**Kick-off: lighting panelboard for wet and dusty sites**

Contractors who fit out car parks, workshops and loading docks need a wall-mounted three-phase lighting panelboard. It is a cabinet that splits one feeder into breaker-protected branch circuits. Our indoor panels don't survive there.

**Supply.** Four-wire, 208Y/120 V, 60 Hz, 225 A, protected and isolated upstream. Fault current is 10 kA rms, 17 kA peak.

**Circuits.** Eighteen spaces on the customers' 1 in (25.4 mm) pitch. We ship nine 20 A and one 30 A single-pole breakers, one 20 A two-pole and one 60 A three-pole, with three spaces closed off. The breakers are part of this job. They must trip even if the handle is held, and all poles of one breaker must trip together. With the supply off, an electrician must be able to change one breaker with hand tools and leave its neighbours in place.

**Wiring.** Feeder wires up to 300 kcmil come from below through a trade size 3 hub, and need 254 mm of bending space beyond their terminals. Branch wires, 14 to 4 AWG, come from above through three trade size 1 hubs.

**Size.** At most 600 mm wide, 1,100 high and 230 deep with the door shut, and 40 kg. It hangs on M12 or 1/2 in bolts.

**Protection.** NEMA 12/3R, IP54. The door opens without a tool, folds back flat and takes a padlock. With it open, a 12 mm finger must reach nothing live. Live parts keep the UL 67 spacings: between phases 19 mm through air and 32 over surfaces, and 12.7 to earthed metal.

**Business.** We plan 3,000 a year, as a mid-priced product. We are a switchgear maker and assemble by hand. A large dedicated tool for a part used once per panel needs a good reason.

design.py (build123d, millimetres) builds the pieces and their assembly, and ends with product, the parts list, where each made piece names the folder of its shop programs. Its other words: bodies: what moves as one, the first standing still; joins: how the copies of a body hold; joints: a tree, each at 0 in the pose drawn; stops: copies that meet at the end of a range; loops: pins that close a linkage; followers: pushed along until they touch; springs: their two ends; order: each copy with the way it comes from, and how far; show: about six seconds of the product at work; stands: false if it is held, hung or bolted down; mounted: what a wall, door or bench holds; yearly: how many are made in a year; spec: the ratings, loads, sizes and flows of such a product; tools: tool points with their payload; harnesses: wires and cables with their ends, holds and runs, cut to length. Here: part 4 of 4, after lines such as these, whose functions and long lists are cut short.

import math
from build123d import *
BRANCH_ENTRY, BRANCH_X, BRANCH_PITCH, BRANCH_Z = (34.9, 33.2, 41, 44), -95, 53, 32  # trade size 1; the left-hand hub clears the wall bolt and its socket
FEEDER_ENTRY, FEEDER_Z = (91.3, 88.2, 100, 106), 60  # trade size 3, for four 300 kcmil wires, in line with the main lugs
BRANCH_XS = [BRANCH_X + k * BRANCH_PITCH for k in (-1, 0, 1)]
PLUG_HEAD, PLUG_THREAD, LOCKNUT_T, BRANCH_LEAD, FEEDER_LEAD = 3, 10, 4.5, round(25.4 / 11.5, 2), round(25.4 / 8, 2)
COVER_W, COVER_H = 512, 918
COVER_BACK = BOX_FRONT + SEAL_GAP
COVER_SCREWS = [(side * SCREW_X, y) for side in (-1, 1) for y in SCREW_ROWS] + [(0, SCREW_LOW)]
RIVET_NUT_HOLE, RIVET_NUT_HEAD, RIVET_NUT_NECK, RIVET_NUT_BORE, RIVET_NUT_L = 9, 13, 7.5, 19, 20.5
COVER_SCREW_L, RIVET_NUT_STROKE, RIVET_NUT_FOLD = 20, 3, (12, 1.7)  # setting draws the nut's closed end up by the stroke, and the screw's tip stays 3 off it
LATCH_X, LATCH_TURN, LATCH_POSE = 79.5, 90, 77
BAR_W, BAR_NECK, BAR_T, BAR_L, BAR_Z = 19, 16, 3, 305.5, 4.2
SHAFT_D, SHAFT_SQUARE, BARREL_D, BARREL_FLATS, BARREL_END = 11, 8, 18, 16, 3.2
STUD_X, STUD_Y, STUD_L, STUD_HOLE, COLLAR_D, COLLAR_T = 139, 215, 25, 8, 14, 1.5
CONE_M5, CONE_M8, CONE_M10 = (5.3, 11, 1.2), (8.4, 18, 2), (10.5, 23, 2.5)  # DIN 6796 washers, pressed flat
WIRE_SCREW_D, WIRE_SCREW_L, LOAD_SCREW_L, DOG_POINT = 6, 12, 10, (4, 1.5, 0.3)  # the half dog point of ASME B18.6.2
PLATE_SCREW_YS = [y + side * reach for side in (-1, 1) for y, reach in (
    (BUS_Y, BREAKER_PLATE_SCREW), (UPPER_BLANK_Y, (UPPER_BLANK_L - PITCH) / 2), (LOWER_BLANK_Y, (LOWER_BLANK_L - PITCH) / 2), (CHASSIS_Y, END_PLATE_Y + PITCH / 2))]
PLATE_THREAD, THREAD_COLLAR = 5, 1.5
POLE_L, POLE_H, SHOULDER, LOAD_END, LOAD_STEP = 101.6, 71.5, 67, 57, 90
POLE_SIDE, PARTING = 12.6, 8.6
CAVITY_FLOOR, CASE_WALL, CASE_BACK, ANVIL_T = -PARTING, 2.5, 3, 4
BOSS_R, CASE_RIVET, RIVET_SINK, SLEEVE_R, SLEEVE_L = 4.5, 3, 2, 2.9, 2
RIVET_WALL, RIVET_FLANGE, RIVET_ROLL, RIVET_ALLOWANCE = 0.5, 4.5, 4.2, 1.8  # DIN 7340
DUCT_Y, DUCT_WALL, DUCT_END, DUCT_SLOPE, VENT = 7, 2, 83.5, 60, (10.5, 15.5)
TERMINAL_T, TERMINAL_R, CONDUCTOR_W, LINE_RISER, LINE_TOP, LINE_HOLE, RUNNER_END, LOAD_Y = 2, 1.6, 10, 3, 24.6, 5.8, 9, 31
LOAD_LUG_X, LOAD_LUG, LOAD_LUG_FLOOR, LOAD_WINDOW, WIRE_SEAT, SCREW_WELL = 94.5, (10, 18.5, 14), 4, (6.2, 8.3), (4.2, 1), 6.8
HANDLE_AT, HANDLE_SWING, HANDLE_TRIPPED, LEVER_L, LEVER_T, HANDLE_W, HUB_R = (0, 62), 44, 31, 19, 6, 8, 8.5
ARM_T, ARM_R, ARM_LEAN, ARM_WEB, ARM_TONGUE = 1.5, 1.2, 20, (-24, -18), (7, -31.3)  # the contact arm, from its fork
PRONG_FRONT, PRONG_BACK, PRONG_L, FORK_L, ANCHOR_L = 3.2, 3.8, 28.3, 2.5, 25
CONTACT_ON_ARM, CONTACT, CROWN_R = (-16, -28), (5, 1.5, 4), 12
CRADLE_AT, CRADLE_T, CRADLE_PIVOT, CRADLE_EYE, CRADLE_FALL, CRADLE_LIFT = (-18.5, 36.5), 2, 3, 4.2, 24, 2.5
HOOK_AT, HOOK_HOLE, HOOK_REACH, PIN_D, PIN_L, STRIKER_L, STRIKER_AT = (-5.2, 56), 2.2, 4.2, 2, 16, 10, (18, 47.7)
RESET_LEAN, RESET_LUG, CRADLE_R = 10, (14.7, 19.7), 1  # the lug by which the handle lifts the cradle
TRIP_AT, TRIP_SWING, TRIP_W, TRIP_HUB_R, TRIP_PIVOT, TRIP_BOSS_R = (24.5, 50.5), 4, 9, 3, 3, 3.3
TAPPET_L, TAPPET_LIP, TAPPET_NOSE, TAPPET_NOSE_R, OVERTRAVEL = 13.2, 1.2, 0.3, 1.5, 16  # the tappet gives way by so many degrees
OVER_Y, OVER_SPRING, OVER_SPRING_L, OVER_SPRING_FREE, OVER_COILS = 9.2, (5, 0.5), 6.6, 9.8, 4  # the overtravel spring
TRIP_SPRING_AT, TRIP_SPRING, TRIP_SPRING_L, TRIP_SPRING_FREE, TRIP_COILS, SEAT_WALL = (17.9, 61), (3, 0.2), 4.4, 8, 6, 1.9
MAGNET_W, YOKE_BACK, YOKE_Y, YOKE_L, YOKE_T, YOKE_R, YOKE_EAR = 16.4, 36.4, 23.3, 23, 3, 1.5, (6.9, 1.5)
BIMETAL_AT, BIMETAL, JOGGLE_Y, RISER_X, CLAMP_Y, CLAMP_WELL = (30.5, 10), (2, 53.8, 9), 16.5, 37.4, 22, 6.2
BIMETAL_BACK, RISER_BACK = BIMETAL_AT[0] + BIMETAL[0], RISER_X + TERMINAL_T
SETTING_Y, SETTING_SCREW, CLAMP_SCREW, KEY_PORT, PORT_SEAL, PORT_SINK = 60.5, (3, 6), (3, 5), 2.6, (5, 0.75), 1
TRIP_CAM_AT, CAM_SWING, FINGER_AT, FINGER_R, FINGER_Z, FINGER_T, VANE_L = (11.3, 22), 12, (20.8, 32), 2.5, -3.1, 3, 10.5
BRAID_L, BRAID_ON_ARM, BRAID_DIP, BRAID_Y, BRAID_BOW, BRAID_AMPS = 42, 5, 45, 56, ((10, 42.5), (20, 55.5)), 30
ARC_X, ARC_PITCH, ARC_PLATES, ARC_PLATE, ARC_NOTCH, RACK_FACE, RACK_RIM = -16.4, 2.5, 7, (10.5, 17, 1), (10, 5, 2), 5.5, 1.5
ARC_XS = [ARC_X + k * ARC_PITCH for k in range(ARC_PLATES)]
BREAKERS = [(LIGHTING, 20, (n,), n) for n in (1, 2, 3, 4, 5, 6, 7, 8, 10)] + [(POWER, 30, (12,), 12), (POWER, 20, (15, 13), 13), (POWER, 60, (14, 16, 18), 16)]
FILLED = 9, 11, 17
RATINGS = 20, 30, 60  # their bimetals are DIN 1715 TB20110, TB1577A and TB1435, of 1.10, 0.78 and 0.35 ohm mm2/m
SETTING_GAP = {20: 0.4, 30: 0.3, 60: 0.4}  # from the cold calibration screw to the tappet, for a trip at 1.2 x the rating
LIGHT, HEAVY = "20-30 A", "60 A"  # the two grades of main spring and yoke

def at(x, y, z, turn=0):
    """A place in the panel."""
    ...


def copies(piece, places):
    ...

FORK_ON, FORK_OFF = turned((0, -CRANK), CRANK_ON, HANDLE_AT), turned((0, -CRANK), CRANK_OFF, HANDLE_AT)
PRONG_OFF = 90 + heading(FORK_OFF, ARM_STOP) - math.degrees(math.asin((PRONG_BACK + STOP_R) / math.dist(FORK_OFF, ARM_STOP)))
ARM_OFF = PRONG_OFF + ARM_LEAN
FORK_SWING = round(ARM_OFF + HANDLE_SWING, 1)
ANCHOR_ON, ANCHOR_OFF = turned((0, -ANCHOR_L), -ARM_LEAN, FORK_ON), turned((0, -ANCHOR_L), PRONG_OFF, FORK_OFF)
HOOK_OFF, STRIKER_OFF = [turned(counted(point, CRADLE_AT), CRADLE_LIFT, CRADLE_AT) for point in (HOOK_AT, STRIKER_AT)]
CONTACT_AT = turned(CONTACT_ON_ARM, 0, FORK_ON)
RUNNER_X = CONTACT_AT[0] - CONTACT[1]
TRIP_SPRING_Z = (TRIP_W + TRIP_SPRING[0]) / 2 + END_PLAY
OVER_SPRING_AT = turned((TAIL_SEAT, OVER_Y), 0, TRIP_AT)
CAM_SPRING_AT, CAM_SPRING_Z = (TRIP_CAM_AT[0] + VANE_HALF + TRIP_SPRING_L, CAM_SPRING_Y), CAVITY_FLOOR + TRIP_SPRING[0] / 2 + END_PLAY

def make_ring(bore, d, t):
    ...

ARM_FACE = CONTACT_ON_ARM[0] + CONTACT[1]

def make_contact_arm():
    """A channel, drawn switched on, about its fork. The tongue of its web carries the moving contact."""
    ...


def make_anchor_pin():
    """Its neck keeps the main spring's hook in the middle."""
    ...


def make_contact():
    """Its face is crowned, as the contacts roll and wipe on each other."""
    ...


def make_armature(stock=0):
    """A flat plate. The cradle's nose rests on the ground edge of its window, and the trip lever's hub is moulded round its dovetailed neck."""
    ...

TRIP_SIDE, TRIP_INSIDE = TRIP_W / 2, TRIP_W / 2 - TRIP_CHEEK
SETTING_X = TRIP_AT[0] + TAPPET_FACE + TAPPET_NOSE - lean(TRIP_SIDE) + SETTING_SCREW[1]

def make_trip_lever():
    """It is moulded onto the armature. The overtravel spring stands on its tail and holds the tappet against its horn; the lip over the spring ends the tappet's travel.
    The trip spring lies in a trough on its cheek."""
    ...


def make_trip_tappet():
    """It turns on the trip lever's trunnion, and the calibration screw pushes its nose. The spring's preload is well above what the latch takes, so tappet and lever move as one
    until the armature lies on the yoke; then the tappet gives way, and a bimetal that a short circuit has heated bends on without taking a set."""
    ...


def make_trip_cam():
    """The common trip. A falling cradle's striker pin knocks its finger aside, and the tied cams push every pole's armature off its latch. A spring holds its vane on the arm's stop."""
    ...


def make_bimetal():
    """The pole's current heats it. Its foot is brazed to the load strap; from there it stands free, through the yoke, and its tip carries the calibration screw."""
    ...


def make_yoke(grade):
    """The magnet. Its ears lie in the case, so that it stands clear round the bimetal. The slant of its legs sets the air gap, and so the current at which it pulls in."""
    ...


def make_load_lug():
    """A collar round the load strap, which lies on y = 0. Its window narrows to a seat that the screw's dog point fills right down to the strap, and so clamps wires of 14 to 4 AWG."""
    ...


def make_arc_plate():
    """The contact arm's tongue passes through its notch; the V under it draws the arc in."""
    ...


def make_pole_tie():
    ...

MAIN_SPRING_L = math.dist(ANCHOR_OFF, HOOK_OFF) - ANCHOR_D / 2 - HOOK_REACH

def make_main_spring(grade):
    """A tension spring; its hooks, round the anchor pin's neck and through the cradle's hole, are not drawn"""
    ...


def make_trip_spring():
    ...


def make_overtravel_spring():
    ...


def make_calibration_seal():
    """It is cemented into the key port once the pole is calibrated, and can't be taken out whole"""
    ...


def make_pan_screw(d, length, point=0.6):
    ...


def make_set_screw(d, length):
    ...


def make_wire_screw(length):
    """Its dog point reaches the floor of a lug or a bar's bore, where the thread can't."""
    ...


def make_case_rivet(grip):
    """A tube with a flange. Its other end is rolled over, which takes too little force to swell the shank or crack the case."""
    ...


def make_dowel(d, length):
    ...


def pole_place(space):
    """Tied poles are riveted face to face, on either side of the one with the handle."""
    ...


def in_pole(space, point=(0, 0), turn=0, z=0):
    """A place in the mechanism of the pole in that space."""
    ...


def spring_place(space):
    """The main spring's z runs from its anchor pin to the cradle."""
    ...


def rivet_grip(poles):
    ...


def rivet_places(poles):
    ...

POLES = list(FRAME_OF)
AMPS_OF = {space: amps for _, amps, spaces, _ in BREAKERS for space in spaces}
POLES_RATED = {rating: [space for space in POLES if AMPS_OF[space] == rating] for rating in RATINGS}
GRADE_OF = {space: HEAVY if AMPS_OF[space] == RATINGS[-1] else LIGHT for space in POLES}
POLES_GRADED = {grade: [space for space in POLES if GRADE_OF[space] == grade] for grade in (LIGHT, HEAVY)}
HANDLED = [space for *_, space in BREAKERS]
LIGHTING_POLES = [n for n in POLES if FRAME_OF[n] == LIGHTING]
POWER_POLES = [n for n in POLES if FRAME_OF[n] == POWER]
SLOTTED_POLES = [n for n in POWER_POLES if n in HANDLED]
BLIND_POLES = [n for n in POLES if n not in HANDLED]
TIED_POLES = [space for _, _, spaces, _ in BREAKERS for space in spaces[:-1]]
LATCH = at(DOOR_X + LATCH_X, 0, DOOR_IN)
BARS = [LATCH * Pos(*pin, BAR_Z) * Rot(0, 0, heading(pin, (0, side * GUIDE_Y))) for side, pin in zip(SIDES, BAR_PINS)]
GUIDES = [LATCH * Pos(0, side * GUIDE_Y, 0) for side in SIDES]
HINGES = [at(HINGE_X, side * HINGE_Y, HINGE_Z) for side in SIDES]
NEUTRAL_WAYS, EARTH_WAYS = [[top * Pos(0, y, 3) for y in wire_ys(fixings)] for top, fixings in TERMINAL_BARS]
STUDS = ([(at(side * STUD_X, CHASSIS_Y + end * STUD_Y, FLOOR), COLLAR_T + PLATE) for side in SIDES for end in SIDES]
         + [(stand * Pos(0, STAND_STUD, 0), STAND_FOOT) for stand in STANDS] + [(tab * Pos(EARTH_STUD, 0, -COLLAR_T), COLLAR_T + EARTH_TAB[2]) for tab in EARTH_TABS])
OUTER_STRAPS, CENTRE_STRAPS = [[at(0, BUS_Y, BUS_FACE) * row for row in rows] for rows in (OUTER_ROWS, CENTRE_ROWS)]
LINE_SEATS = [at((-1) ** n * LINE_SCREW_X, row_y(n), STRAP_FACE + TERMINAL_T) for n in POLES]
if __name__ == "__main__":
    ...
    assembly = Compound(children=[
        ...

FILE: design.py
        *copies(make_dowel(PIN_D, STRIKER_L), [in_pole(n, STRIKER_OFF, z=-STRIKER_L / 2) for n in POWER_POLES]),  # Striker pin
        *copies(make_contact_arm(), [in_pole(n, FORK_OFF, ARM_OFF) for n in POLES]),  # Contact arm

        *copies(make_anchor_pin(), [in_pole(n, ANCHOR_OFF) for n in POLES]),  # Anchor pin
        *copies(make_contact(), [in_pole(n, FORK_OFF, ARM_OFF) * Pos(ARM_FACE, CONTACT_ON_ARM[1]) * Rot(0, 0, 90) for n in POLES]),  # Moving contact
        *copies(make_contact(), [in_pole(n, (RUNNER_X, CONTACT_AT[1]), -90) for n in POLES]),  # Fixed contact
        *copies(make_main_spring(LIGHT), map(spring_place, POLES_GRADED[LIGHT])),  # Main spring 20-30 A
        *copies(make_main_spring(HEAVY), map(spring_place, POLES_GRADED[HEAVY])),  # Main spring 60 A
        *copies(make_trip_lever(), [in_pole(n, TRIP_AT) for n in POLES]),  # Trip lever
        *copies(make_armature(), [in_pole(n, TRIP_AT) for n in POLES]),  # Armature
        *copies(make_trip_tappet(), [in_pole(n, TRIP_AT) for n in POLES]),  # Trip tappet
        *copies(make_overtravel_spring(), [in_pole(n, OVER_SPRING_AT) * Rot(0, 90, 0) for n in POLES]),  # Overtravel spring
        *copies(make_trip_spring(), [in_pole(n, TRIP_SPRING_AT, z=TRIP_SPRING_Z) * Rot(0, 90, 0) for n in POLES]),  # Trip spring
        *copies(make_trip_cam(), [in_pole(n, TRIP_CAM_AT) for n in POWER_POLES]),  # Trip cam
        *copies(make_trip_spring(), [in_pole(n, CAM_SPRING_AT, 180, CAM_SPRING_Z) * Rot(0, 90, 0) for n in SLOTTED_POLES]),  # Trip cam spring
        *copies(make_bimetal(), [in_pole(n, BIMETAL_AT) for n in POLES_RATED[20]]),  # Bimetal 20 A
        *copies(make_bimetal(), [in_pole(n, BIMETAL_AT) for n in POLES_RATED[30]]),  # Bimetal 30 A
        *copies(make_bimetal(), [in_pole(n, BIMETAL_AT) for n in POLES_RATED[60]]),  # Bimetal 60 A
        *copies(make_set_screw(*SETTING_SCREW), [in_pole(n, (SETTING_X + SETTING_GAP[AMPS_OF[n]], SETTING_Y)) * Rot(0, 90, 0) for n in POLES]),  # Calibration screw
        *copies(make_calibration_seal(), [pole_place(n) * Pos(LOAD_STEP - PORT_SINK, SETTING_Y) * Rot(0, 90, 0) for n in POLES]),  # Calibration seal
        *copies(make_pan_screw(*CLAMP_SCREW, 0.36), [in_pole(n, (RISER_BACK + CASE_WALL, CLAMP_Y)) * Rot(0, 90, 0) for n in POLES]),  # Load strap screw
        *copies(make_yoke(LIGHT), [in_pole(n, (YOKE_BACK, YOKE_Y)) for n in POLES_GRADED[LIGHT]]),  # Yoke 20-30 A
        *copies(make_yoke(HEAVY), [in_pole(n, (YOKE_BACK, YOKE_Y)) for n in POLES_GRADED[HEAVY]]),  # Yoke 60 A
        *copies(make_arc_plate(), [in_pole(n, (x, DUCT_Y)) * Rot(0, 90, 0) for n in POLES for x in ARC_XS]),  # Arc plate
        *copies(make_load_lug(), [pole_place(n) * Pos(LOAD_LUG_X, LOAD_Y) for n in POLES]),  # Load lug
        *copies(make_wire_screw(LOAD_SCREW_L), [pole_place(n) * Pos(LOAD_LUG_X, LOAD_Y + LOAD_LUG[1] - LOAD_LUG_FLOOR) * Rot(-90, 0, 0) for n in POLES]),  # Load screw
        *copies(make_pole_tie(), [in_pole(n, *pivot, POLE_SIDE) for n in TIED_POLES for pivot in ((HANDLE_AT, -HANDLE_SWING / 2), (TRIP_CAM_AT, 0))]),  # Pole tie
        *copies(make_case_rivet(rivet_grip(1)), rivet_places(1)),  # Single rivet
        *copies(make_case_rivet(rivet_grip(2)), rivet_places(2)),  # Double rivet
        *copies(make_case_rivet(rivet_grip(3)), rivet_places(3)),  # Triple rivet
        *copies(make_ring(*CONE_M5), LINE_SEATS),  # Line washer
        *copies(make_pan_screw(5, 8), [seat * Pos(0, 0, CONE_M5[2]) for seat in LINE_SEATS]),  # Line screw
    ])


# The product

GREY, BLACK, TIN, ZINC, FOAM = "#a9afb6 paint", "#2b2d30 plastic", "tin", "zinc steel", "#35332e rubber"
FRONT, BACK, ABOVE, BELOW = [0, -1, 0], [0, 1, 0], [0, 0, 1], [0, 0, -1]


def spot(place):
    return list(place.position)


def way(place, x, y, z):
    return [round(v, 6) for v in (place * Pos(x, y, z)).position - place.position]


def named(piece, last, first=1):
    return [f"{piece}-{k}" for k in range(first, last + 1)]


def of(piece, space, among=POLES):
    """The copy of a piece in the pole in that space."""
    return f"{piece}-{among.index(space) + 1}"


def all_of(piece, each, space, among=POLES):
    return named(piece, each * (among.index(space) + 1), each * among.index(space) + 1)


def case_of(half, space):
    kind, among = next(pair for pair in (("Lighting", LIGHTING_POLES), ("Power", SLOTTED_POLES), ("Blind", BLIND_POLES)) if space in pair[1])
    return of(f"{kind} {half}", space, among)


def conductor_of(piece, space):
    return of(f"Lighting {piece}", space, LIGHTING_POLES) if space in LIGHTING_POLES else of(f"Power {piece}", space, POWER_POLES)


def bimetal_of(space):
    return of(f"Bimetal {AMPS_OF[space]} A", space, POLES_RATED[AMPS_OF[space]])


def graded(piece, space):
    return of(f"{piece} {GRADE_OF[space]}", space, POLES_GRADED[GRADE_OF[space]])


def pins_of(space):
    return [of("Cradle pivot", space), of("Kicker pin", space)] + ([of("Striker pin", space, POWER_POLES)] if space in POWER_POLES else [])


def crank_of(space):
    return of("Breaker handle", space, HANDLED) if space in HANDLED else of("Pole crank", space, BLIND_POLES)


def made(material, finish, *names, folder=None):
    return {name: {"folder": folder or name.lower().replace(" ", "_"), "material": material, "finish": finish} for name in names}


def bought(name, grams, thread=None, material="steel", finish=ZINC):
    """thread: (male, diameter, pitch, from z, to z)"""
    entry = {"bought": name, "material": material, "finish": finish, "grams": grams}
    if thread:
        male, d, pitch, start, end = thread
        entry["threads"] = [{"male": male, "d": d, "pitch": pitch, "from": [0, 0, start], "to": [0, 0, end]}]
    return entry


def put(what, side=None, travel=40):
    step = {"put": [what] if isinstance(what, str) else what}
    return {**step, "from": side, "travel": travel} if side else step


def group(name, *steps):
    return {"group": name, "steps": list(steps)}


pieces = {
    **made("steel DC01", GREY, "Box", "Top wall", "Bottom wall", "Frame top", "Frame bottom", "Frame latch side", "Frame hinge side", "Cover rest", "Cover stiffener",
           "Side rail", "Breaker plate", "Upper blank", "Lower blank", "End screen", "End plate"),
    **made("mild steel S235", GREY, "Hood", "Foot", "Cover", "Door", "Latch bar", "Bar pad"),
    **made("steel DC01", GREY, "Cover leaf", "Door leaf", folder="hinge_leaf"),
    **made("foam", FOAM, "Side seal", "Top seal", "Bottom seal", "Latch gasket", "Hinge gasket", "End gasket"),
    **made("rubber EPDM", "black rubber", "Handle seal"),
    **made("ABS", BLACK, "Name plate"),
    **made("PET", "clear", "Pocket", "Pocket tape"),  # the tape is adhesive on both sides of a PET carrier
    **made("PET", BLACK, "Number strip"),
    **made("zinc", "chrome", "Escutcheon", "Door handle"),
    **made("steel DC01", ZINC, "Latch cam", "Cradle", "Armature"),
    **made("steel DC01", ZINC, f"Yoke {LIGHT}", folder="yoke_20"),
    **made("steel DC01", ZINC, f"Yoke {HEAVY}", folder="yoke_60"),
    **made("cold-heading steel C10C", ZINC, "Anchor pin"),
    **made("steel C45", ZINC, "Latch tongue"),
    **made("steel DC01", "nickel", "Arc plate"),
    **made("acetal (POM)", "white plastic", "Cam spacer"),
    **made("galvanised steel DX51D", ZINC, "Base rail", "Post", "Hook strip"),
    **made("PBT-GF30 V0", BLACK, "Bus support", "Neutral support"),
    **made("PC V0", "#e8e2d0 plastic", "Bus barrier"),
    **made("PC V0", BLACK, "End barrier", "Filler", "Calibration seal"),
    **made("copper ETP", TIN, "Bus bar A", "Bus bar B", "Bus bar C", "Outer strap", "Centre strap", "Lighting terminal", "Power terminal", "Lighting load strap", "Power load strap"),
    **made("copper ETP", "copper", "Contact arm"),
    **made("aluminium 6061-T6", TIN, "Main lug", "Neutral lug", "Load lug", "Neutral plate", "Earth tab", "Earth bar"),
    **made("aluminium 6101-T6", TIN, "Neutral bar"),
    **made("BMC", BLACK, "Lighting base", "Lighting cover", "Power base", "Power cover", "Blind base", "Blind cover", "Breaker handle", "Pole crank", "Trip lever", "Trip tappet", "Trip cam"),
    **made("stainless steel 304", "stainless steel", "Trip spring", "Pole tie"),  # hard-drawn wire
    **made("stainless steel 304", "stainless steel", "Trip cam spring", folder="trip_spring"),
    **made("stainless steel 303", "stainless steel", "Handle shaft"),
    **made("brass C260", "brass", "Roller"),
    **made("spring steel", "blackened steel", f"Main spring {LIGHT}", folder="main_spring_20"),
    **made("spring steel", "blackened steel", f"Main spring {HEAVY}", folder="main_spring_60"),
    **made("spring steel", "blackened steel", "Overtravel spring"),
    **{f"Bimetal {amps} A": {"folder": f"bimetal_{amps}", "material": "bimetal strip steel", "finish": "steel"} for amps in RATINGS},  # layered nickel alloys
    **made("silver contact AgSnO2", "silver", "Moving contact", "Fixed contact", folder="contact"),
    "Weld stud": bought("large-flange weld stud M6 x 25, collar 14, steel 4.8, copper plated", 6, (True, 6, 1, 2, STUD_L), "mild steel S235", "copper plated steel"),
    "Flange nut": bought("serrated flange nut M6, class 8, zinc plated, DIN 6923", 3.8, (False, 6, 1, 0, 6)),
    "Rivet nut": {**bought("blind rivet nut M6, spacer head 3.5 high, closed end, sheet 0.5-3, steel", 8,
                           (False, 6, 1, RIVET_NUT_STROKE - RIVET_NUT_NECK, RIVET_NUT_STROKE - RIVET_NUT_BORE)), "set": True},
    "Cover screw": bought(f"hex flange bolt M6 x {COVER_SCREW_L}, class 8.8, zinc plated, DIN 6921", 8.7, (True, 6, 1, -2, -COVER_SCREW_L)),
    "Cam screw": bought("hex flange bolt M6 x 10, cross recessed, class 8.8, zinc plated, DIN 6921, with a locking patch", 6.5, (True, 6, 1, 0, -10)),
    "Rail screw": bought("hex flange bolt M6 x 12, cross recessed, class 8.8, zinc plated, DIN 6921", 6.9, (True, 6, 1, 0, -12)),
    "Plate screw": bought("hex washer head machine screw M5 x 10, cross recessed, serrated", 3, (True, PLATE_THREAD, 0.8, 0, -10), finish="brass"),
    **{name: bought(f"slotted set screw M6 x {length}, half dog point", grams, (True, WIRE_SCREW_D, 1, 0, DOG_POINT[1] - length))
       for name, length, grams in (("Wire screw", WIRE_SCREW_L, 1.9), ("Load screw", LOAD_SCREW_L, 1.5))},
    "Escutcheon nut": bought("panel nut M18 x 1.5, 21 across flats, 3 thick", 3, (False, BARREL_D, 1.5, 0, 3)),
    "Sealing washer": bought("bonded sealing washer 6.2 x 15 x 1.5, steel and EPDM", 1.2),  # drawn as one ring
    **{name: bought("conical spring washer M5, DIN 6796", 0.7, material="spring steel") for name in ("Strap washer", "Bar washer", "Line washer")},
    "Neutral washer": bought("conical spring washer M8, DIN 6796", 3.1, material="spring steel"),
    "Lug washer": bought("conical spring washer M10, DIN 6796", 6.5, material="spring steel"),
    "Calibration screw": bought("socket set screw M3 x 6, ISO 4026, with a locking patch", 0.2, (True, 3, 0.5, 0, -6)),
    "Kicker pin": bought("centre-grooved pin 2 x 16, ISO 8742", 0.4),
    "Striker pin": bought("centre-grooved pin 2 x 10, ISO 8742", 0.25),
    "Cradle pivot": bought("centre-grooved pin 3 x 16, ISO 8742", 0.9),
    "Bar guide": bought("weld-on footman loop, 22 x 7.5 opening, wire 4.5", 10, material="mild steel S235", finish=GREY),
    "Drain plug": bought("push-in rubber plug for an 8 mm hole", 0.5, material="rubber EPDM", finish="black rubber"),
    "Branch entry plug": bought("blanking plug 1-11.5 NPSM, slotted head with O-ring, zinc", 45, (True, BRANCH_ENTRY[1], BRANCH_LEAD, 0, -PLUG_THREAD), "zinc"),
    "Feeder entry plug": bought("blanking plug 3-8 NPSM, slotted head with O-ring, zinc", 270, (True, FEEDER_ENTRY[1], FEEDER_LEAD, 0, -PLUG_THREAD), "zinc"),
    "Branch locknut": bought("conduit locknut, trade size 1, steel", 19, (False, BRANCH_ENTRY[1], BRANCH_LEAD, 0, LOCKNUT_T)),
    "Feeder locknut": bought("conduit locknut, trade size 3, steel", 85, (False, FEEDER_ENTRY[1], FEEDER_LEAD, 0, LOCKNUT_T)),
    "Door stop": bought("self-adhesive cylindrical bumper 10 x 5, EPDM sponge", 0.2, material="rubber EPDM", finish="#b9b7b3 rubber"),
    "Hinge pin": bought("hinge pin 4 x 51, knurled at one end, stainless", 5, material="stainless steel 304", finish="stainless steel"),
    "Bar pin": bought("round head grooved pin 4 x 8, ISO 8746", 1.2),
    "O-ring": {"bought": "ORING 11x1.5"},
    "Load strap screw": {"bought": "ISO7045 M3x5"},
    **{f"{kind} rivet": {**bought(f"tubular rivet {CASE_RIVET} x {RIVET_WALL} x {round(2 * (rivet_grip(poles) + RIVET_ALLOWANCE)) / 2:g}, DIN 7340, steel", round(0.77 * poles, 1)), "set": True}
       for poles, kind in enumerate(("Single", "Double", "Triple"), 1)},
    "Clinch nut": {"bought": "CLINCH M6"},
    "Post screw": {"bought": "ISO7045 M6x12"},
    "Support screw": {"bought": "ISO7045 M6x55"},
    "Bus screw": {"bought": "TAPPING 4.8x19"},
    "Strap screw": {"bought": "ISO7045 M5x12"},
    "Line screw": {"bought": "ISO7045 M5x8"},
    "Neutral screw": {"bought": "ISO7045 M5x12"},
    "Neutral bar screw": {"bought": "ISO7045 M5x35"},
    "Bar screw": {"bought": "ISO7045 M5x25"},
    "Lug bolt": {"bought": "ISO4017 M10x30"},
    "Lug nut": {"bought": "ISO4032 M10"},
    "Bus washer": {"bought": "ISO7089 M10"},
    "Neutral bolt": {"bought": "ISO4017 M8x20"},
    "Lug screw": {"bought": "ISO4026 M16x20"},
}

FRAME_STRIPS = ["Frame top-1", "Frame bottom-1", "Frame latch side-1", "Frame hinge side-1"]
DOOR_GASKETS = ["End gasket-1", "End gasket-2", "Latch gasket-1", "Hinge gasket-1"]
bodies = {
    "cabinet": ["Box-1"],
    "door": ["Door-1", *named("Door leaf", 2), *named("Bar guide", 2), *named("Bar pad", 2), "Escutcheon-1", "Handle seal-1", "Escutcheon nut-1", "O-ring-1", "Pocket tape-1", "Pocket-1"],
    "latch": ["Door handle-1", "Handle shaft-1", "Cam spacer-1", "Latch cam-1", "Latch tongue-1", "Cam screw-1", *named("Bar pin", 2)],
    "upper bar": ["Latch bar-1"],
    "lower bar": ["Latch bar-2"],
}
joins = [
    *[[copy, "Box-1", "weld"] for copy in ("Top wall-1", "Bottom wall-1", "Hood-1")], ["Hood-1", "Top wall-1", "weld"],  # seam welds; the hood's runs all along its back edge
    *[[copy, "Box-1", "weld"] for copy in named("Weld stud", len(STUDS))],  # stud welds
    *[[copy, "Box-1", "weld"] for copy in named("Foot", 4)],  # spot welds, as are those on cover and door
    *[[copy, "Cover-1", "weld"] for copy in (*FRAME_STRIPS, "Cover rest-1", "Cover stiffener-1", *named("Cover leaf", 2))],  # the frame is welded through a sealant, not drawn
    *[[end, side, "weld"] for end in FRAME_STRIPS[:2] for side in FRAME_STRIPS[2:]],  # the mitres are seam welded
    *[[copy, "Door-1", "weld"] for copy in named("Door leaf", 2) + named("Bar pad", 2) + named("Bar guide", 2)],
    ["End screen-1", "Upper blank-1", "weld"], ["End screen-2", "Lower blank-1", "weld"],  # spot welds
    *[[copy, "Box-1", "crimp"] for copy in named("Rivet nut", 8)], ["Rivet nut-9", "Bottom wall-1", "crimp"],
    ["Drain plug-1", "Bottom wall-1", "snap"],
    *[[copy, "Box-1", "glue"] for copy in named("Side seal", 2)], ["Top seal-1", "Top wall-1", "glue"], ["Bottom seal-1", "Bottom wall-1", "glue"],
    *[[gasket, strip, "glue"] for gasket, strip in zip(DOOR_GASKETS, FRAME_STRIPS)], ["Door stop-1", "Frame hinge side-1", "glue"],
    ["Name plate-1", "Cover-1", "glue"], ["Pocket tape-1", "Door-1", "glue"], ["Pocket-1", "Pocket tape-1", "glue"], ["Number strip-1", "Breaker plate-1", "glue"],
    *[[f"Hinge pin-{k}", f"Cover leaf-{k}", "press"] for k in (1, 2)],
    *[[nut, f"Base rail-{k // 2 % 2 + 1}", "press"] for k, nut in enumerate(named("Clinch nut", 8))],
    *[[nut, post, "press"] for nut, post in zip(named("Clinch nut", 12, 9), named("Post", 4))],
    *[[copy, "Latch cam-1", "press"] for copy in named("Bar pin", 2)], ["Door handle-1", "Handle shaft-1", "overmould"],
    ["End barrier-1", "Bus support-1", "snap"],
    *[[copy, "Breaker plate-1", "snap"] for copy in named("Filler", len(FILLED))],
]
UNLATCHED = LATCH_POSE - LATCH_TURN
joints = [
    {"name": "door", "type": "hinge", "on": "cabinet", "moves": "door", "at": spot(HINGES[0]), "axis": ABOVE, "range": [-180, 0], "after": {"latch": UNLATCHED}, "holds_by": "hand"},
    {"name": "latch", "type": "hinge", "on": "door", "moves": "latch", "at": spot(LATCH), "axis": BACK, "range": [UNLATCHED, LATCH_POSE], "holds_by": ["O-ring-1", "Handle shaft-1"]},
    *[{"name": name, "type": "hinge", "on": "latch", "moves": name, "at": spot(bar), "axis": BACK} for name, bar in zip(("upper bar", "lower bar"), BARS)],
]
loops = [{"between": [name, "door"], "type": "slot", "at": spot(guide * Pos(0, 0, BAR_Z + BAR_T / 2)), "axis": BACK, "along": way(bar, 1, 0, 0)}
         for name, bar, guide in zip(("upper bar", "lower bar"), BARS, GUIDES)]
stops = [
    {"joint": "door", "at": -180, "between": ["Door-1", "Door stop-1"]},
    {"joint": "door", "at": 0, "between": ["Door-1", "Cover screw-6"]},
    *[{"joint": "latch", "at": end, "between": ["Door handle-1", "Escutcheon-1"]} for end in (UNLATCHED, LATCH_POSE)],
]
followers, springs, braids, breaker_steps = [], [], [], []


def hinge(name, on, space, point, sense, **more):
    """A pivot in a pole; sense 1 turns from its x toward its y."""
    place = in_pole(space, point)
    return {"name": name, "type": "hinge", "on": on, "moves": name, "at": spot(place), "axis": way(place, 0, 0, sense), **more}


def braid(n, side, amps):
    """A bare, limp rope of 0.05 copper strands to DIN 46438, 3.1 across and good for 30 A.
    It hangs in a slack loop from a prong of the contact arm, and passes over the trip lever's boss to the bimetal's free end."""
    z = side * (TRIP_SIDE + PARTING) / 2
    on_arm = in_pole(n, FORK_OFF, PRONG_OFF, z) * Pos(PRONG_BACK + ARM_T / 2, -BRAID_ON_ARM) * Rot(0, 0, -BRAID_DIP)
    on_bimetal = in_pole(n, (BIMETAL_AT[0] + BIMETAL[0] / 2, BRAID_Y), z=z)
    return {"name": f"Braid {n}" + "ab"[side > 0], "after": f"@arm {n}",
            "ends": {"arm": {"on": of("Contact arm", n), "by": "weld", "at": spot(on_arm), "out": way(on_arm, 1, 0, 0)},
                     "bimetal": {"on": bimetal_of(n), "by": "weld", "at": spot(on_bimetal), "out": way(on_bimetal, -1, 0, 0)}},
            "runs": [["arm", BRAID_L, *[spot(in_pole(n, point, z=z)) for point in BRAID_BOW], "bimetal"]],
            "wires": [[f"circuit {n}", "arm.1", "bimetal.1", "4 mm2 bare thin-strand flex copper", amps]]}


def pole_steps(n):
    """The braid is welded to contact arm and bimetal on the bench. The works are put together round them in a jig, which sets them into the base as one."""
    place, prongs = pole_place(n), in_pole(n, FORK_OFF, PRONG_OFF)
    side, back, top, load_end, line_end = way(place, 0, 0, 1), way(place, 0, 0, -1), way(place, 0, 1, 0), way(place, 1, 0, 0), way(place, -1, 0, 0)
    cam = [of(piece, n, among) for piece, among in (("Trip cam spring", SLOTTED_POLES), ("Trip cam", POWER_POLES)) if n in among]
    return [
        group(f"line side {n}", put(conductor_of("terminal", n)), put(of("Fixed contact", n), load_end)),
        group(f"load side {n}", put(conductor_of("load strap", n)), put(bimetal_of(n), line_end), put(graded("Yoke", n), top, 50),
              put(of("Calibration screw", n), load_end), put(of("Load lug", n), load_end), put(of("Load screw", n), top)),
        group(f"arm {n}", put(of("Contact arm", n)), put(of("Moving contact", n), way(in_pole(n, turn=ARM_OFF), -1, 0, 0)), put(of("Anchor pin", n), back)),
        group(f"current path {n}", put(f"@load side {n}"), put(f"@arm {n}", line_end)),
        group(f"toggle {n}", put(of("Cradle", n)), put(pins_of(n), side), put(graded("Main spring", n), side), put(crank_of(n), way(in_pole(n, turn=-RESET_LEAN), 0, 1, 0)),
              *map(put, all_of("Roller", 2, n), (side, back))),
        group(f"release {n}", put(of("Armature", n)), put(of("Trip lever", n), side), put(of("Overtravel spring", n), back), put(of("Trip tappet", n), back)),
        group(f"works {n}", put(f"@current path {n}"), {"put": [f"@release {n}"], "path": [way(place, -4, 0, 0), way(place, 0, -60, 0)]}, put(f"@toggle {n}", way(prongs, 0, 1, 0))),
        group(f"pole {n}", put(case_of("base", n)), *[put(what, side) for what in (f"@line side {n}", all_of("Arc plate", ARC_PLATES, n), *cam, f"@works {n}")],
              put(of("Load strap screw", n), load_end), put(of("Trip spring", n), side), put(case_of("cover", n), side)),
    ]


for _, amps, spaces, lead in BREAKERS:
    handle, cam = f"handle {lead}", f"trip cam {lead}"
    ties = [all_of("Pole tie", 2, n, TIED_POLES) for n in spaces[:-1]]
    bodies[handle] = [crank_of(n) for n in spaces] + [pair[0] for pair in ties]
    joints.append(hinge(handle, "cabinet", lead, HANDLE_AT, 1, range=[0, HANDLE_SWING]))
    stops += [{"joint": handle, "at": end, "between": [crank_of(lead), case_of("base", lead)]} for end in (0, HANDLE_SWING)]
    for (handle_tie, cam_tie), *pair in zip(ties, spaces, spaces[1:]):
        joins += [[handle_tie, crank_of(n), "glue"] for n in pair] + [[cam_tie, of("Trip cam", n, POWER_POLES), "glue"] for n in pair]  # it cures in the riveted breaker
    if lead in POWER_POLES:
        bodies[cam] = [of("Trip cam", n, POWER_POLES) for n in spaces] + [pair[1] for pair in ties]
        joints.append(hinge(cam, "cabinet", lead, TRIP_CAM_AT, -1, range=[0, CAM_SWING]))
    for n in sorted(spaces, key=lambda space: space != lead):
        trip, tappet, cradle, fork, arm = f"trip {n}", f"tappet {n}", f"cradle {n}", f"fork {n}", f"contact {n}"
        bodies |= {trip: [of("Trip lever", n), of("Armature", n), of("Overtravel spring", n)], tappet: [of("Trip tappet", n)],
                   cradle: [of("Cradle", n), *pins_of(n)], fork: all_of("Roller", 2, n),
                   arm: [of("Contact arm", n), of("Moving contact", n), of("Anchor pin", n), graded("Main spring", n)]}
        joints += [hinge(trip, "cabinet", n, TRIP_AT, 1, range=[0, TRIP_SWING], after={handle: HANDLE_SWING}), hinge(tappet, trip, n, TRIP_AT, 1, range=[0, OVERTRAVEL]),
                   hinge(cradle, "cabinet", n, CRADLE_AT, -1, range=[0, CRADLE_LIFT + CRADLE_FALL]),
                   hinge(fork, handle, n, FORK_OFF, -1, range=[0, FORK_SWING]), hinge(arm, fork, n, FORK_OFF, -1, range=[-HANDLE_SWING, 0])]
        stops += [{"joint": tappet, "at": end, "between": [of("Trip tappet", n), of("Trip lever", n)]} for end in (0, OVERTRAVEL)]
        if n == lead:
            stops += [{"joint": trip, "at": 0, "between": [of("Armature", n), of("Cradle", n)]}, {"joint": trip, "at": TRIP_SWING, "between": [of("Armature", n), graded("Yoke", n)]}]
        else:
            followers.append({"joint": trip, "between": [of("Armature", n), of("Trip cam", n, POWER_POLES)], "toward": -1})
        followers += [{"joint": cradle, "between": [of("Cradle", n), of("Armature", n), crank_of(n), case_of("base", n)], "toward": 1},
                      {"joint": fork, "between": [of("Contact arm", n), of("Kicker pin", n)], "toward": 1},
                      {"joint": arm, "between": [of("Moving contact", n), of("Fixed contact", n)], "toward": 1}]
        if n in SLOTTED_POLES:
            followers.append({"joint": cam, "between": [of("Trip cam", n, POWER_POLES), of("Striker pin", n, POWER_POLES)], "toward": -1})
            seat = in_pole(n, CAM_SPRING_AT, 180, CAM_SPRING_Z)
            springs.append({"copy": of("Trip cam spring", n, SLOTTED_POLES), "from": ["cabinet", spot(seat)], "to": [cam, spot(seat * Pos(TRIP_SPRING_L, 0))]})
        seat, tail, anchor = in_pole(n, TRIP_SPRING_AT, z=TRIP_SPRING_Z), in_pole(n, OVER_SPRING_AT), spring_place(n)
        springs += [{"copy": graded("Main spring", n), "from": [arm, spot(anchor)], "to": [cradle, spot(anchor * Pos(0, 0, MAIN_SPRING_L))]},
                    {"copy": of("Trip spring", n), "from": ["cabinet", spot(seat)], "to": [trip, spot(seat * Pos(TRIP_SPRING_L, 0))]},
                    {"copy": of("Overtravel spring", n), "from": [trip, spot(tail)], "to": [tappet, spot(tail * Pos(OVER_SPRING_L, 0))]}]
        joins += [[of("Fixed contact", n), conductor_of("terminal", n), "solder"], [of("Moving contact", n), of("Contact arm", n), "solder"],  # resistance brazed
                  [bimetal_of(n), conductor_of("load strap", n), "solder"],  # resistance brazed
                  [of("Calibration seal", n), case_of("base", n), "glue"],
                  [of("Trip lever", n), of("Armature", n), "overmould"], [of("Anchor pin", n), of("Contact arm", n), "press"], *[[pin, of("Cradle", n), "press"] for pin in pins_of(n)]]
        count = math.ceil(amps / BRAID_AMPS)  # a 60 A pole has a braid on each side
        braids += [braid(n, side, amps / count) for side in (-1, 1)[:count]]
        breaker_steps += pole_steps(n)
    side, kind = way(pole_place(lead), 0, 0, 1), ("Single", "Double", "Triple")[len(spaces) - 1]
    rivets = all_of(f"{kind} rivet", 4, lead, [space for _, _, others, space in BREAKERS if len(others) == len(spaces)])
    breaker_steps += [
        group(f"breaker {lead}", put(f"@pole {spaces[0]}"), *[step for pair, n in zip(ties, spaces[1:]) for step in (put(pair, side), put(f"@pole {n}", side))], put(rivets, side, 90),
              put([of("Calibration seal", n) for n in spaces], way(pole_place(lead), 1, 0, 0))),
        {"put": [f"@breaker {lead}"], "path": [way(pole_place(lead), -2.8, 0, 0), way(pole_place(lead), 0, 120, 0)]},  # set down, then slid under its hook
        *[put([of(piece, n) for n in spaces], FRONT, 120) for piece in ("Line washer", "Line screw")],
    ]

order = [
    put("Box-1"), put("Top wall-1", ABOVE), put("Bottom wall-1", BELOW), put("Hood-1", ABOVE), put(named("Foot", 4), BACK),
    put(named("Weld stud", len(STUDS)), FRONT, 180), put(named("Rivet nut", len(COVER_SCREWS)), FRONT), put("Drain plug-1", BELOW),
    put(named("Branch entry plug", len(BRANCH_XS)), ABOVE), put(named("Branch locknut", len(BRANCH_XS)), BELOW), put("Feeder entry plug-1", BELOW), put("Feeder locknut-1", ABOVE),
    put(named("Side seal", 2), FRONT, 10), put(["Top seal-1", "Bottom seal-1"], FRONT, 10),
    *[group(f"post {k}", put(f"Post-{k}"), put(f"Clinch nut-{8 + k}", BACK)) for k in range(1, 5)],
    *[group(f"rail {k}", put(f"Base rail-{k}"), put([f"Clinch nut-{2 * k + j}" for j in (-1, 0, 3, 4)], BACK)) for k in (1, 2)],
    group("chassis", put("@rail 1"), put(named("Bus support", 2), FRONT), put("@rail 2", BACK), put(named("Hook strip", 2), FRONT), put(named("Support screw", 4), FRONT, 70),
          put(["Bus bar A-1", "Bus bar B-1", "Bus bar C-1"], FRONT), put("Bus barrier-1", FRONT), put(named("Bus screw", 6), FRONT, 60),
          *[{"put": [copy], "path": [way(strap, 0, 0, 3), way(strap, 19, 0, 0), way(strap, 0, 0, 50)]} for copy, strap in zip(named("Outer strap", 6), OUTER_STRAPS)],  # slid in through its doorway
          put(named("Centre strap", 3), FRONT, 50),
          put(named("Strap washer", 6), FRONT), put(named("Strap screw", 6), FRONT, 50), put(named("Strap washer", 9, 7), BACK), put(named("Strap screw", 9, 7), BACK, 50),
          put(named("Main lug", 3), FRONT), put(named("Lug washer", 3), FRONT), put(named("Lug bolt", 3), FRONT, 70),
          put(named("Bus washer", 3), BACK), put(named("Lug nut", 3), BACK), put(named("Lug screw", 3), FRONT),
          put("End barrier-1", FRONT, 60), *[put(f"@post {k}", FRONT) for k in range(1, 5)], put(named("Post screw", 4), FRONT, 120)),
    put("@chassis", FRONT, 180), put(named("Flange nut", 4), FRONT, 180),
    *[group(f"stand {k}", put(f"Neutral support-{k}"), put(f"Neutral plate-{k}", FRONT, 60), put(f"Neutral screw-{k}", BACK, 70)) for k in (1, 2)],
    put("@stand 1", FRONT, 180), put("@stand 2", FRONT, 180), put(named("Earth tab", 2), FRONT, 180), put(named("Flange nut", 8, 5), FRONT, 180),
    *[put(copy, FRONT, 120) for copy in ("Neutral lug-1", "Neutral washer-1", "Neutral bolt-1", "Lug screw-4")],
    group("neutral bar", put("Neutral bar-1"), put(named("Wire screw", len(NEUTRAL_WAYS)), FRONT)),
    group("earth bar", put("Earth bar-1"), put(named("Wire screw", len(NEUTRAL_WAYS + EARTH_WAYS), len(NEUTRAL_WAYS) + 1), FRONT)),
    put("@neutral bar", FRONT, 120), put(named("Bar washer", 4), FRONT, 120), put(named("Neutral bar screw", 4), FRONT, 120),
    put("@earth bar", FRONT, 180), put(named("Bar washer", 6, 5), FRONT, 180), put(named("Bar screw", 2), FRONT, 180),
    *breaker_steps,
    group("upper blank", put("Upper blank-1"), put("End screen-1", BACK)), group("lower blank", put("Lower blank-1"), put("End screen-2", BACK)),
    group("dead front", put("@upper blank"), put(named("Side rail", 2), BACK, 80), put("@lower blank", FRONT, 80), put("Breaker plate-1", FRONT), put(named("End plate", 2), FRONT),
          put(named("Plate screw", 2 * len(PLATE_SCREW_YS)), FRONT), put("Number strip-1", FRONT), *[put(copy, FRONT) for copy in named("Filler", len(FILLED))]),

    put("@dead front", FRONT, 120), put(named("Rail screw", 4), FRONT, 80),
    group("cover", put("Cover-1"), *[put(copy, BACK) for copy in (*FRAME_STRIPS, "Cover rest-1", "Cover stiffener-1")], put(named("Cover leaf", 2), FRONT),
          *[put(copy, FRONT) for copy in (*DOOR_GASKETS, "Door stop-1", "Name plate-1")]),
    {"put": ["@cover"], "turn": {"at": spot(at(0, COVER_H / 2, COVER_BACK)), "axis": [1, 0, 0], "angle": -2},
     "path": [[0, -5, 0], [0, 0, -18], [0, -80, 0]]},  # it is pushed up under the hood and swung in
    put(named("Sealing washer", len(COVER_SCREWS)), FRONT), put(named("Cover screw", len(COVER_SCREWS)), FRONT),
    group("handle", put("Handle shaft-1"), put("Door handle-1", BACK)),
    group("cam", put("Latch cam-1"), put(named("Bar pin", 2), FRONT)),
    group("door", put("Door-1"), put(named("Door leaf", 2), BACK), put(named("Bar pad", 2), FRONT), put(named("Bar guide", 2), FRONT),
          put("Handle seal-1", BACK), put("Escutcheon-1", BACK), put("Escutcheon nut-1", FRONT), put("O-ring-1", BACK), put("@handle", BACK), put("Cam spacer-1", FRONT),
          *[put(copy, way(bar, 1, 0, 0), BAR_L + 40) for copy, bar in zip(named("Latch bar", 2), BARS)], put("@cam", FRONT),
          put("Latch tongue-1", FRONT), put("Cam screw-1", FRONT), put("Pocket tape-1", FRONT), put("Pocket-1", FRONT)),
    put("@door", FRONT, 60), put(named("Hinge pin", 2), ABOVE, 55),
]

product = {
    "name": "Three-phase lighting panelboard, 225 A, 18 spaces",
    "yearly": 3000,
    "pieces": pieces,
    "bodies": bodies,
    "joins": joins,
    "joints": joints,
    "loops": loops,
    "stops": stops,
    "followers": followers,
    "springs": springs,
    # One supply: a four-wire feeder, 208Y/120 V, 225 A, protected upstream and fitted on site, as are the branch wires.
    # Phases: main lug, bus bar, strap, line terminal, contacts, contact arm, braid, bimetal, load strap, load lug.
    # Neutral: neutral bar, lower neutral plate, neutral lug. Earth: earth bar, earth tabs, weld studs, box.
    # Bonding, on faces that are masked from the paint: the chassis by its studs, the dead front by its screws, the cover by the rivet nuts, the door by its hinges.
    # A pole: the contacts snap shut at 36 of the handle's 44 degrees, press with 5 N (60 A: 6.6), snap open at 19 degrees, and part by 14.
    # It trips slowly from 1.2 x its rating, and at once from about 260 A (60 A: 400), even if the handle is held. Each pole is calibrated after riveting, and sealed.
    # The ground latch faces get a film of molybdenum disulphide paste, for a friction of 0.15 at most.
    # Any pole's falling cradle turns the tied trip cams by 12 degrees, which moves the other latches by 1.45 for their bite of 0.8.
    "harnesses": braids,
    "order": order,
    "show": [
        {"move": {f"handle {n}": HANDLE_SWING for n in HANDLED if n % 2}, "seconds": 0.6},
        {"move": {f"handle {n}": HANDLE_SWING for n in HANDLED if not n % 2}, "seconds": 0.6},
        {"move": {"trip 1": TRIP_SWING, "trip 16": TRIP_SWING}, "seconds": 0.3},
        {"move": {"handle 1": HANDLE_TRIPPED, "handle 16": HANDLE_TRIPPED}, "seconds": 0.3},
        {"move": {"handle 1": 0}, "seconds": 0.4},
        {"move": {"trip 1": 0, "latch": LATCH_POSE}, "seconds": 0.6},
        {"move": {"latch": UNLATCHED}, "seconds": 0.6},
        {"move": {"door": -180}, "seconds": 2},
        {"move": {"latch": LATCH_POSE}, "seconds": 0.8},
    ],
    "stands": False,
    "mounted": named("Foot", 4),
    "spec": {
        "volts": 208, "amps": 225, "hz": 60, "watts_lost": 60, "cooling": "AN",  # the amps are those of the bus; a pole carries 60 at most
        "ka": 10,
        "ip": "IP54",  # the enclosure is NEMA Type 12/3R
        "grams": 35000,
        "mates": [["Bus bar A-1", "bar end 25"], ["Bus bar B-1", "bar end 25"], ["Bus bar C-1", "bar end 25"], ["Main lug-1", "lug M10"], ["Neutral lug-1", "lug M8"],
                  ["Weld stud-7", "stud M6"], ["Top wall-1", "conduit hub, trade size 1"], ["Bottom wall-1", "conduit hub, trade size 3"]],
        "swap": {"pull": FRONT, "grip": "Lighting base-1", "release": "Line screw-1", "live": False, "tools": True},
        "work": [{"drive": "latch", "by": "hand", "out": "upper bar", "travel": LATCH_TURN},  # each bar turns so far on its pin as it shoots 16
                 {"drive": "handle 1", "by": "finger", "out": "fork 1", "travel": round(FORK_SWING)}],
        "loads": [{"joint": "latch", "newton_metres": 5}],
    },
}
